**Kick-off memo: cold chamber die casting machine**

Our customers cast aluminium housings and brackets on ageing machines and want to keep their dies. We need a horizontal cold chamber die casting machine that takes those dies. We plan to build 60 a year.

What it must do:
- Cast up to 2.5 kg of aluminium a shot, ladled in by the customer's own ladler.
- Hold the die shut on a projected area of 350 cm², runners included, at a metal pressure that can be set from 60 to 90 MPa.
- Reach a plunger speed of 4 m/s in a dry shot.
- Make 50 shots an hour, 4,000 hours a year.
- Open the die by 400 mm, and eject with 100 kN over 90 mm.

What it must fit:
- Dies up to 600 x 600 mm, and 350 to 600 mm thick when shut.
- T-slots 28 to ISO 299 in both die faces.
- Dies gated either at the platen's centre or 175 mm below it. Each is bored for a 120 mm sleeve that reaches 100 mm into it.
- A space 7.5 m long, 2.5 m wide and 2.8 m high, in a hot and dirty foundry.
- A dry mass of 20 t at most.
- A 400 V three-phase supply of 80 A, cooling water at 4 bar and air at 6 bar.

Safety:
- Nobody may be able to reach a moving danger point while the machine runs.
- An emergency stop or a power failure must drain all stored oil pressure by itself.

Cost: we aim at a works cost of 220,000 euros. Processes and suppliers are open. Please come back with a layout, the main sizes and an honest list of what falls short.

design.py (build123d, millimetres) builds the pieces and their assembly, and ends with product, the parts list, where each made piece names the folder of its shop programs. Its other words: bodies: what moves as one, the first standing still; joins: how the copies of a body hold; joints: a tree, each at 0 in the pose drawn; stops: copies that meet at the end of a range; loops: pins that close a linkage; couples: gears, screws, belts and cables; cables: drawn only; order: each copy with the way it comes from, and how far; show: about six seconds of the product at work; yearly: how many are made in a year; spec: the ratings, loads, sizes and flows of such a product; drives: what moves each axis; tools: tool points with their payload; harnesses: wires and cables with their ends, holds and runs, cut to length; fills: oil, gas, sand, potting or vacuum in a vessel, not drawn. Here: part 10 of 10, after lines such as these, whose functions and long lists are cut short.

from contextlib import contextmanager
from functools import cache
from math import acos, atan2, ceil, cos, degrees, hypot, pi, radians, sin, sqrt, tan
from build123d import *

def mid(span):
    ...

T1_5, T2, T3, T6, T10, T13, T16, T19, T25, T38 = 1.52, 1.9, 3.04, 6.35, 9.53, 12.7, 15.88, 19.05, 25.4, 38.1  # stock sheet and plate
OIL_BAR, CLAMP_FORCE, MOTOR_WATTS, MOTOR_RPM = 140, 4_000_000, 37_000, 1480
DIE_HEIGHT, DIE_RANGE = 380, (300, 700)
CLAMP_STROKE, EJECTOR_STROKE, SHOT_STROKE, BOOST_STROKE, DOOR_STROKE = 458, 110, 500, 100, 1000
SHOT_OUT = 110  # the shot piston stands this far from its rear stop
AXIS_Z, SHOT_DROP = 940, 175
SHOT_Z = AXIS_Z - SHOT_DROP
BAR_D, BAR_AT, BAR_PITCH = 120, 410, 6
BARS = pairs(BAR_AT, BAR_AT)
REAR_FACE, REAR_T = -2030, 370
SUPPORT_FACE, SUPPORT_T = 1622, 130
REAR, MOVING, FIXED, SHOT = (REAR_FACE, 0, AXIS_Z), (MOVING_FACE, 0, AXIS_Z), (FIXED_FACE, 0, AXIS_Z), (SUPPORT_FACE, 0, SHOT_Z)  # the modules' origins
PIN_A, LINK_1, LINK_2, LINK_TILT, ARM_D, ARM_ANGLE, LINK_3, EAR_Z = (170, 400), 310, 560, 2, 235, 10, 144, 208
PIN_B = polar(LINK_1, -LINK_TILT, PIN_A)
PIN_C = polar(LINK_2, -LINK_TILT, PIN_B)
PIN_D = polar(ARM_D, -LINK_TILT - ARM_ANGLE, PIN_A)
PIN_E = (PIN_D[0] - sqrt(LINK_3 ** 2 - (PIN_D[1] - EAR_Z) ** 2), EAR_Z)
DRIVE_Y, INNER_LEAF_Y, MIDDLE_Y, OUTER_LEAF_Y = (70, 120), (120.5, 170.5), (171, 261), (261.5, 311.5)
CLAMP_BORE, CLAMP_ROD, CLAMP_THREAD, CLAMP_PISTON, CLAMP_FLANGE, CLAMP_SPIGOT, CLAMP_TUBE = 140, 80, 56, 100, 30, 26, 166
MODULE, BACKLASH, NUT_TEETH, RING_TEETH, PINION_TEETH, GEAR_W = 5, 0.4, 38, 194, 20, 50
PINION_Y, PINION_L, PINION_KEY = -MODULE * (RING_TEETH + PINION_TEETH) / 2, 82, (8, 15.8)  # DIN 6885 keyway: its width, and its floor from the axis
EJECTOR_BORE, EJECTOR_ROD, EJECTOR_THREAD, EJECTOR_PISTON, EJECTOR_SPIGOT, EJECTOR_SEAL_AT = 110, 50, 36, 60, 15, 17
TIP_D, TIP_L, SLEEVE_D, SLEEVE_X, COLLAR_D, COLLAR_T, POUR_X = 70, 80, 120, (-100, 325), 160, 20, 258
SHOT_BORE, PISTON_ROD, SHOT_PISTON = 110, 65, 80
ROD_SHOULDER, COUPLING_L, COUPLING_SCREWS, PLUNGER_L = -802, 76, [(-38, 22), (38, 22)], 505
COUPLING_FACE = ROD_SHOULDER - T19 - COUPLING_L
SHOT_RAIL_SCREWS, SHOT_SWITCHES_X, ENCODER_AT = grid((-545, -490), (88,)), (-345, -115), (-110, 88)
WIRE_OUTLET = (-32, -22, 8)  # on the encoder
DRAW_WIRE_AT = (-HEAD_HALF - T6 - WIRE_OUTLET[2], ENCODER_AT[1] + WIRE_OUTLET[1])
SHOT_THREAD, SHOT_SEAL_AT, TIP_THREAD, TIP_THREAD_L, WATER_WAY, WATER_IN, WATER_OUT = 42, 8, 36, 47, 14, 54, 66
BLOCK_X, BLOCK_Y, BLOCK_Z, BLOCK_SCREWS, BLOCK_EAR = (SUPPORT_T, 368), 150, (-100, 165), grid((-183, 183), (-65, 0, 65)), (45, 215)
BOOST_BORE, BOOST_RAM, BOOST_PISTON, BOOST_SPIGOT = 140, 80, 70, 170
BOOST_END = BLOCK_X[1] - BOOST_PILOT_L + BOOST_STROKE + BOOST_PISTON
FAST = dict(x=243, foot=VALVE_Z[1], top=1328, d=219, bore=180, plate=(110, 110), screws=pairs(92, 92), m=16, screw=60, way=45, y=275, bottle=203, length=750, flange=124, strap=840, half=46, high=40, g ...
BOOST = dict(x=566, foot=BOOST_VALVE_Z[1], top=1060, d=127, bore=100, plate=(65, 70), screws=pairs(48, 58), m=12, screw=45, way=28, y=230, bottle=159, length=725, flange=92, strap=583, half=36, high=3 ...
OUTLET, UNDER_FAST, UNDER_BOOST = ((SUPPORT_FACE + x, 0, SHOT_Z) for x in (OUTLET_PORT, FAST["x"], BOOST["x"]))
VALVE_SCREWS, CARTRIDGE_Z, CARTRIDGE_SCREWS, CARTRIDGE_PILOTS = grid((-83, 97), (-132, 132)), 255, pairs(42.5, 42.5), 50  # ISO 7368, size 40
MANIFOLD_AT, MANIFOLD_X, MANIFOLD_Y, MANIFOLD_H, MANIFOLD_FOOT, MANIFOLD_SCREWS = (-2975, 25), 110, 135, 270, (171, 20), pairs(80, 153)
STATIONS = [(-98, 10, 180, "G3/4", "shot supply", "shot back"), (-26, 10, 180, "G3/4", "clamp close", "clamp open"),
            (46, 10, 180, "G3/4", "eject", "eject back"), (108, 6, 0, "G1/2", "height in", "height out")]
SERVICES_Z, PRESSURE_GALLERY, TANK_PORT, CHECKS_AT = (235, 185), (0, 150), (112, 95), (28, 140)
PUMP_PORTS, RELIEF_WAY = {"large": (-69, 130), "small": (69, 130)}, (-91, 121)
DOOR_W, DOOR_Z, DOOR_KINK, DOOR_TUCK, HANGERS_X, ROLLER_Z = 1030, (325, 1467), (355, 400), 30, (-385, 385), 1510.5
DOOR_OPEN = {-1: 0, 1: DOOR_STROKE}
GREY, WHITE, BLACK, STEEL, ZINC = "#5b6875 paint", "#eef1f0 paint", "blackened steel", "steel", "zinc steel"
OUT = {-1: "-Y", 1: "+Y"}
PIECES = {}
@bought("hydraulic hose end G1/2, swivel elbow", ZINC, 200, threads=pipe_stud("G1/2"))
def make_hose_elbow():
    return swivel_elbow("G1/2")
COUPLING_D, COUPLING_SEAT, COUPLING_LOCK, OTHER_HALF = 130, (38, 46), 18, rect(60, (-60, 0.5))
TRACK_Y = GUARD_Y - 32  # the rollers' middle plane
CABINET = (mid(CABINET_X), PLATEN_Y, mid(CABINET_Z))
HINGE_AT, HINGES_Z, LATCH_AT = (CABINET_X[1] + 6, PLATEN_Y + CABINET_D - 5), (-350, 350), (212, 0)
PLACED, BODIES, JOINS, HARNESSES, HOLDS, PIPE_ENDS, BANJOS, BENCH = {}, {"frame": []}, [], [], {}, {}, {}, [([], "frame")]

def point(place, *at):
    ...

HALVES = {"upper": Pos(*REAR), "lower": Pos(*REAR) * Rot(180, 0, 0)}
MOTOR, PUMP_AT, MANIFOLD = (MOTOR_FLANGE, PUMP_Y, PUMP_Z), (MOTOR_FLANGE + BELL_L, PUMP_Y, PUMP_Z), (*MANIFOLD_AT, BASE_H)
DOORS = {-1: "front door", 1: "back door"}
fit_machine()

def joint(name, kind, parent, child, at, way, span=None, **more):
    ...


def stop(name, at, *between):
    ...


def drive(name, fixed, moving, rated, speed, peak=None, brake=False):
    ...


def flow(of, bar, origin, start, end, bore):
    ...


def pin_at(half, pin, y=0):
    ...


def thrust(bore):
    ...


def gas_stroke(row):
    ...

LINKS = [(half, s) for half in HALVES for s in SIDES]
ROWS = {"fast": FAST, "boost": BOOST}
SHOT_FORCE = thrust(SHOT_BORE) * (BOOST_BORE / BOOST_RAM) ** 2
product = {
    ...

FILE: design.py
    "pieces": PIECES,
    "bodies": BODIES,
    "joins": JOINS,
    "joints": [
        joint("die height", "slide", "frame", "rear platen", REAR, "-X", [h - DIE_HEIGHT for h in DIE_RANGE]),
        joint("clamp", "slide", "rear platen", "crosshead", pin_at("upper", (PIN_E[0], 0)), "-X", (0, CLAMP_STROKE)),
        joint("die", "slide", "rear platen", "moving platen", MOVING, "-X"),
        *[joint(f"{half} rear link", "hinge", "rear platen", f"{half} rear link", pin_at(half, PIN_A), "+Y") for half in HALVES],
        *[joint(f"{half} knee {OUT[s]}", "hinge", f"{half} rear link", f"{half} front link {OUT[s]}", pin_at(half, PIN_B, s * mid(MIDDLE_Y)), "+Y") for half, s in LINKS],
        *[joint(f"{half} drive link {OUT[s]}", "hinge", "crosshead", f"{half} drive link {OUT[s]}", pin_at(half, PIN_E, s * mid(DRIVE_Y)), "+Y") for half, s in LINKS],
        *[joint(f"height nut {k}", "hinge", "rear platen", f"height nut {k}", (REAR_FACE - REAR_T, y, AXIS_Z + z), "-X") for k, (y, z) in enumerate(BARS, 1)],
        joint("ring gear", "hinge", "rear platen", "ring gear", (REAR_FACE - REAR_T, 0, AXIS_Z), "-X"),
        joint("height pinion", "hinge", "rear platen", "height pinion", (REAR_FACE - REAR_T, PINION_Y, AXIS_Z), "-X"),
        joint("ejector", "slide", "moving platen", "ejector", MOVING, "+X", (0, EJECTOR_STROKE)),
        joint("shot height", "slide", "frame", "shot unit", SHOT, "+Z", (0, SHOT_DROP)),  # plunger and sleeve come out first, and the guides' screws are eased
        joint("shot", "slide", "shot unit", "shot piston", SHOT, "-X", (-SHOT_OUT, SHOT_STROKE - SHOT_OUT)),
        joint("intensifier", "slide", "shot unit", "intensifier", (SUPPORT_FACE + BOOST_END, 0, SHOT_Z), "-X", (0, BOOST_STROKE)),
        *[joint(f"{name} accumulator", "slide", "shot unit", f"{name} piston", (SUPPORT_FACE + row["x"], 0, SHOT_Z + row["foot"]), "+Z", (0, gas_stroke(row)), holds_by="load") for name, row in ROWS.items()],
        joint("shot speed", "screw", "shot unit", "speed wheel", (SUPPORT_FACE + FAST["x"], -BLOCK_Y, SHOT_Z + CARTRIDGE_Z), "-Y", (-1440, 1440), pitch=1.5),
        joint("pump", "hinge", "frame", "pump rotor", MOTOR, "+X"),
        *[joint(name, "slide", "frame", name, (-DOOR_W / 2, s * TRACK_Y, ROLLER_Z), "-X", (-DOOR_OPEN[s], DOOR_STROKE - DOOR_OPEN[s]), holds_by="hand") for s, name in DOORS.items()],
        joint("cabinet door", "hinge", "frame", "cabinet door", (*HINGE_AT, CABINET[2]), "-Z", (0, 195), after={"latch": 90}, holds_by="hand"),
        joint("latch", "hinge", "cabinet door", "latch", (CABINET[0] - LATCH_AT[0], HINGE_AT[1], CABINET[2]), "+Y", (0, 90), holds_by=["Latch housing-1", "Latch spindle-1"]),
    ],
    "loops": [
        *[{"between": [f"{half} front link {OUT[s]}", "moving platen"], "at": pin_at(half, PIN_C, s * mid(MIDDLE_Y)), "axis": [0, 1, 0]} for half, s in LINKS],
        *[{"between": [f"{half} drive link {OUT[s]}", f"{half} rear link"], "at": pin_at(half, PIN_D, s * mid(DRIVE_Y)), "axis": [0, 1, 0]} for half, s in LINKS],
    ],
    "couples": [
        *[{"follows": f"height nut {k}", "drive": "die height", "ratio": 360 / BAR_PITCH, "between": [f"Height nut-{k}", f"Tie bar-{k}"]} for k in range(1, 5)],
        {"follows": "ring gear", "drive": "height nut 1", "ratio": -NUT_TEETH / RING_TEETH, "between": ["Ring gear-1", "Height nut-1"]},
        {"follows": "height pinion", "drive": "ring gear", "ratio": -RING_TEETH / PINION_TEETH, "between": ["Height pinion-1", "Ring gear-1"]},
    ],
    "stops": [
        stop("die height", DIE_RANGE[1] - DIE_HEIGHT, "Rear platen-1", "Cap screw M12x55-1"), stop("die height", DIE_RANGE[0] - DIE_HEIGHT, "Rear platen-1", "Cap screw M12x55-2"),
        stop("clamp", 0, "Clamp piston-1", "Clamp gland-1"), stop("clamp", CLAMP_STROKE, "Clamp piston-1", "Clamp cap-1"),
        stop("ejector", 0, "Ejector piston-1", "Ejector cap-1"), stop("ejector", EJECTOR_STROKE, "Ejector piston-1", "Ejector bridge-1"),
        stop("shot", -SHOT_OUT, "Shot piston-1", "Shot support-1"), stop("shot", SHOT_STROKE - SHOT_OUT, "Shot piston-1", "Shot head-1"),
        stop("intensifier", 0, "Intensifier piston-1", "Intensifier head-1"), stop("intensifier", BOOST_STROKE, "Intensifier piston-1", "Shot block-1"),
        stop("shot height", 0, "Shot support-1", "Shot deck-1"), stop("shot height", SHOT_DROP, "Jack ram-1", "Jack case-1"),
        *[stop(f"{name} accumulator", at, f"{name.capitalize()} piston-1", f"{name.capitalize()} {end}-1") for name, row in ROWS.items() for at, end in ((0, "foot"), (gas_stroke(row), "cap"))],
        stop("front door", 0, "Door roller-1", "Door buffer-2"), stop("front door", DOOR_STROKE, "Door roller-2", "Door buffer-1"),
        stop("back door", -DOOR_STROKE, "Door roller-4", "Door buffer-4"), stop("back door", 0, "Door roller-3", "Door buffer-3"),
    ],
    "drives": [  # a cylinder is rated by its push, and pulls with less by its rod's share
        drive("clamp", "Clamp barrel-1", "Clamp piston-1", thrust(CLAMP_BORE), 140),
        drive("die height", "Height motor-1", "Height motor shaft-1", 24_000, 3),  # the nuts lock themselves
        drive("ejector", "Ejector cap-1", "Ejector piston-1", thrust(EJECTOR_BORE), 200),
        drive("shot", "Shot barrel-1", "Shot piston-1", thrust(SHOT_BORE), 5300, SHOT_FORCE),  # its speed without metal; the peak is the intensifier's
        drive("intensifier", "Intensifier barrel-1", "Intensifier piston-1", thrust(BOOST_BORE), 1000),
        drive("shot height", "Jack case-1", "Jack ram-1", thrust(80), 10, brake=True),  # it only lifts; its hand valve holds it until the slides are clamped
        drive("pump", "Pump motor-1", "Pump motor shaft-1", MOTOR_WATTS / (MOTOR_RPM * pi / 30), 6 * MOTOR_RPM, 520),
    ],
    "tools": [{"on": "Moving platen-1", "at": list(MOVING), "payload_kg": 1500}, {"on": "Plunger tip-1", "at": [SUPPORT_FACE + COUPLING_FACE - PLUNGER_L - TIP_L, 0, SHOT_Z], "payload_kg": 3}],
    # Mains 3 x 400 V, 69 A: isolator, main breaker, contactor, soft starter, pump motor (67 A); cables 4 x 25 mm2. Base, cabinet and door are earthed.
    # 24 V 15 A: from the main breaker by a 6 A breaker and the power supply to an electronic fuse: +24V (4 A) for logic and sensors, VALVES (8 A) for solenoids.
    # Three emergency stops in series, on two channels, hold the stop relay in. It passes VALVES on as V_STOP, and lets the contactor close.
    # Each door's switch holds a relay of its own in; in series these pass V_STOP on as V_GUARD. The two start mushrooms go to the two-hand relay.
    # V_GUARD itself opens the guard valve ahead of the clamp's valve. If its switch doesn't report BLOCKED whenever a door is open, the controller stops the pump.
    # V_STOP itself holds both dump valves shut (0.35 A each), so an emergency stop or a loss of power empties the accumulators.
    # The controller talks over RS-485 with the touch screen, the panel board (32 contacts, four lamps) and the valve board in the junction box.
    # The valve board switches V_GUARD to the clamp, ejector, shot and die height solenoids (1.25 A), and V_STOP to the lubricator (1.7 A). It pulses V_STOP to the two
    #   proportional relief valves (0.9 A), which set each move's pressure: low from DIE_SLOW until the die has all but closed. The die opens on the large pump alone.
    #   It reads the three crosshead switches, the guard valve's switch, the tooth counter, the oil switches and the lubricator's level.
    # The controller itself switches V_GUARD to the tip oil valve and to the pilot valves of fast shot and intensifier, ramps the slow shot valve through its amplifier,
    #   and reads the ejector and shot switches and the encoder. It withholds the intensifier once the plunger has run into its cushion.
    # Oil: "shot supply" charges the first accumulator, which feeds slow and fast shot, and through a reducing valve the second.
    #   "shot back" opens the return valve, and draws plunger and intensifier back.
    #   With the jack's hand valve open, "shot supply" raises the shot unit, and it sinks when that line is at tank.
    # The doors guard the die space alone: the toggle and the plunger's coupling lie open, and the works fence them in.
    "harnesses": HARNESSES,
    "cables": [{"d": 1, "finish": STEEL, "through": [["shot unit", point(Pos(*SHOT), ENCODER_AT[0] + WIRE_OUTLET[0], *DRAW_WIRE_AT), [-1, 0, 0]],
                                                    ["shot piston", point(Pos(*SHOT), COUPLING_FACE + T19, *DRAW_WIRE_AT), [-1, 0, 0]]]}],  # the encoder reels it in
    "order": BENCH[0][0],
    "show": [
        {"move": {"back door": -DOOR_STROKE, "shot": -SHOT_OUT, "fast accumulator": 400, "boost accumulator": 400, "pump": 1440}, "seconds": 0.9},
        {"move": {"shot": 60, "fast accumulator": 335}, "seconds": 0.6},
        {"move": {"shot": 320, "fast accumulator": 240}, "seconds": 0.25},
        {"move": {"shot": 340, "intensifier": 38, "boost accumulator": 325}, "seconds": 0.35},
        {"move": {"clamp": CLAMP_STROKE, "shot": SHOT_STROKE - SHOT_OUT, "pump": 2880}, "seconds": 1.2},
        {"move": {"ejector": EJECTOR_STROKE, "shot": -SHOT_OUT, "intensifier": 0}, "seconds": 0.6},
        {"move": {"front door": DOOR_STROKE}, "seconds": 0.8},
        {"move": {"front door": 0}, "seconds": 0.6},
        {"move": {"ejector": 0, "die height": 2 * BAR_PITCH}, "seconds": 0.5},
        {"move": {"clamp": 0, "pump": 4320}, "seconds": 1.1},
    ],
    "fills": [{"in": "Tank floor-1", "of": "mineral oil", "litres": 400},
              *[{"in": f"{name} bottle-{k}", "of": "nitrogen gas", "litres": litres} for name, litres in (("Fast", 16), ("Boost", 9)) for k in (1, 2)]],
    "spec": {
        "size": [5580, 2000, 2260],
        "grams": 18_100_000,
        "volts": 400,
        "watts": MOTOR_WATTS,
        "mates": [["Fixed platen-1", "T-slot 28"], ["Moving platen-1", "T-slot 28"], ["Button panel-1", "22 hole"], ["Height bracket-1", "SAE A mount"], ["Oil cooler-1", "G3/4"]],
        "work": [{"drive": "clamp", "by": "fluid", "out": "die", "travel": 460, "newtons": CLAMP_FORCE, "rated": round(thrust(CLAMP_BORE))},
                 {"drive": "shot", "by": "fluid", "out": "shot", "travel": SHOT_STROKE, "newtons": 380_000, "rated": round(SHOT_FORCE)},
                 {"drive": "ejector", "by": "fluid", "out": "ejector", "travel": EJECTOR_STROKE, "newtons": 125_000, "rated": round(thrust(EJECTOR_BORE))}],
        "loads": [*[{"in": f"{name} barrel-1", "bar": OIL_BAR} for name in ("Clamp", "Ejector", "Intensifier", "Fast", "Boost")],
                  {"in": "Shot barrel-1", "bar": round(OIL_BAR * (BOOST_BORE / BOOST_RAM) ** 2)}],
        "flows": [flow("water", 4, SHOT, (ROD_SHOULDER - WATER_IN, 0, -COUPLING_D / 3), (ROD_SHOULDER - WATER_OUT, COUPLING_D / 3, 0), 2.5),
                  flow("oil", OIL_BAR, UNDER_FAST, (0, 0, FAST["foot"]), (0, 0, 0), 25),
                  flow("oil", OIL_BAR, UNDER_BOOST, (0, 0, BOOST["foot"]), (0, 0, 0), 6),
                  *[flow("oil", OIL_BAR, MANIFOLD, (x, MANIFOLD_Y - 30, z), (0, STATIONS[0][0], PRESSURE_GALLERY[1]), 4) for x, z in PUMP_PORTS.values()],
                  *[flow("nitrogen", OIL_BAR, (SUPPORT_FACE + row["x"], 0, SHOT_Z + row["top"]), (0, row["y"], 5), (0, 0, -30), 10) for row in ROWS.values()]],
    },
}
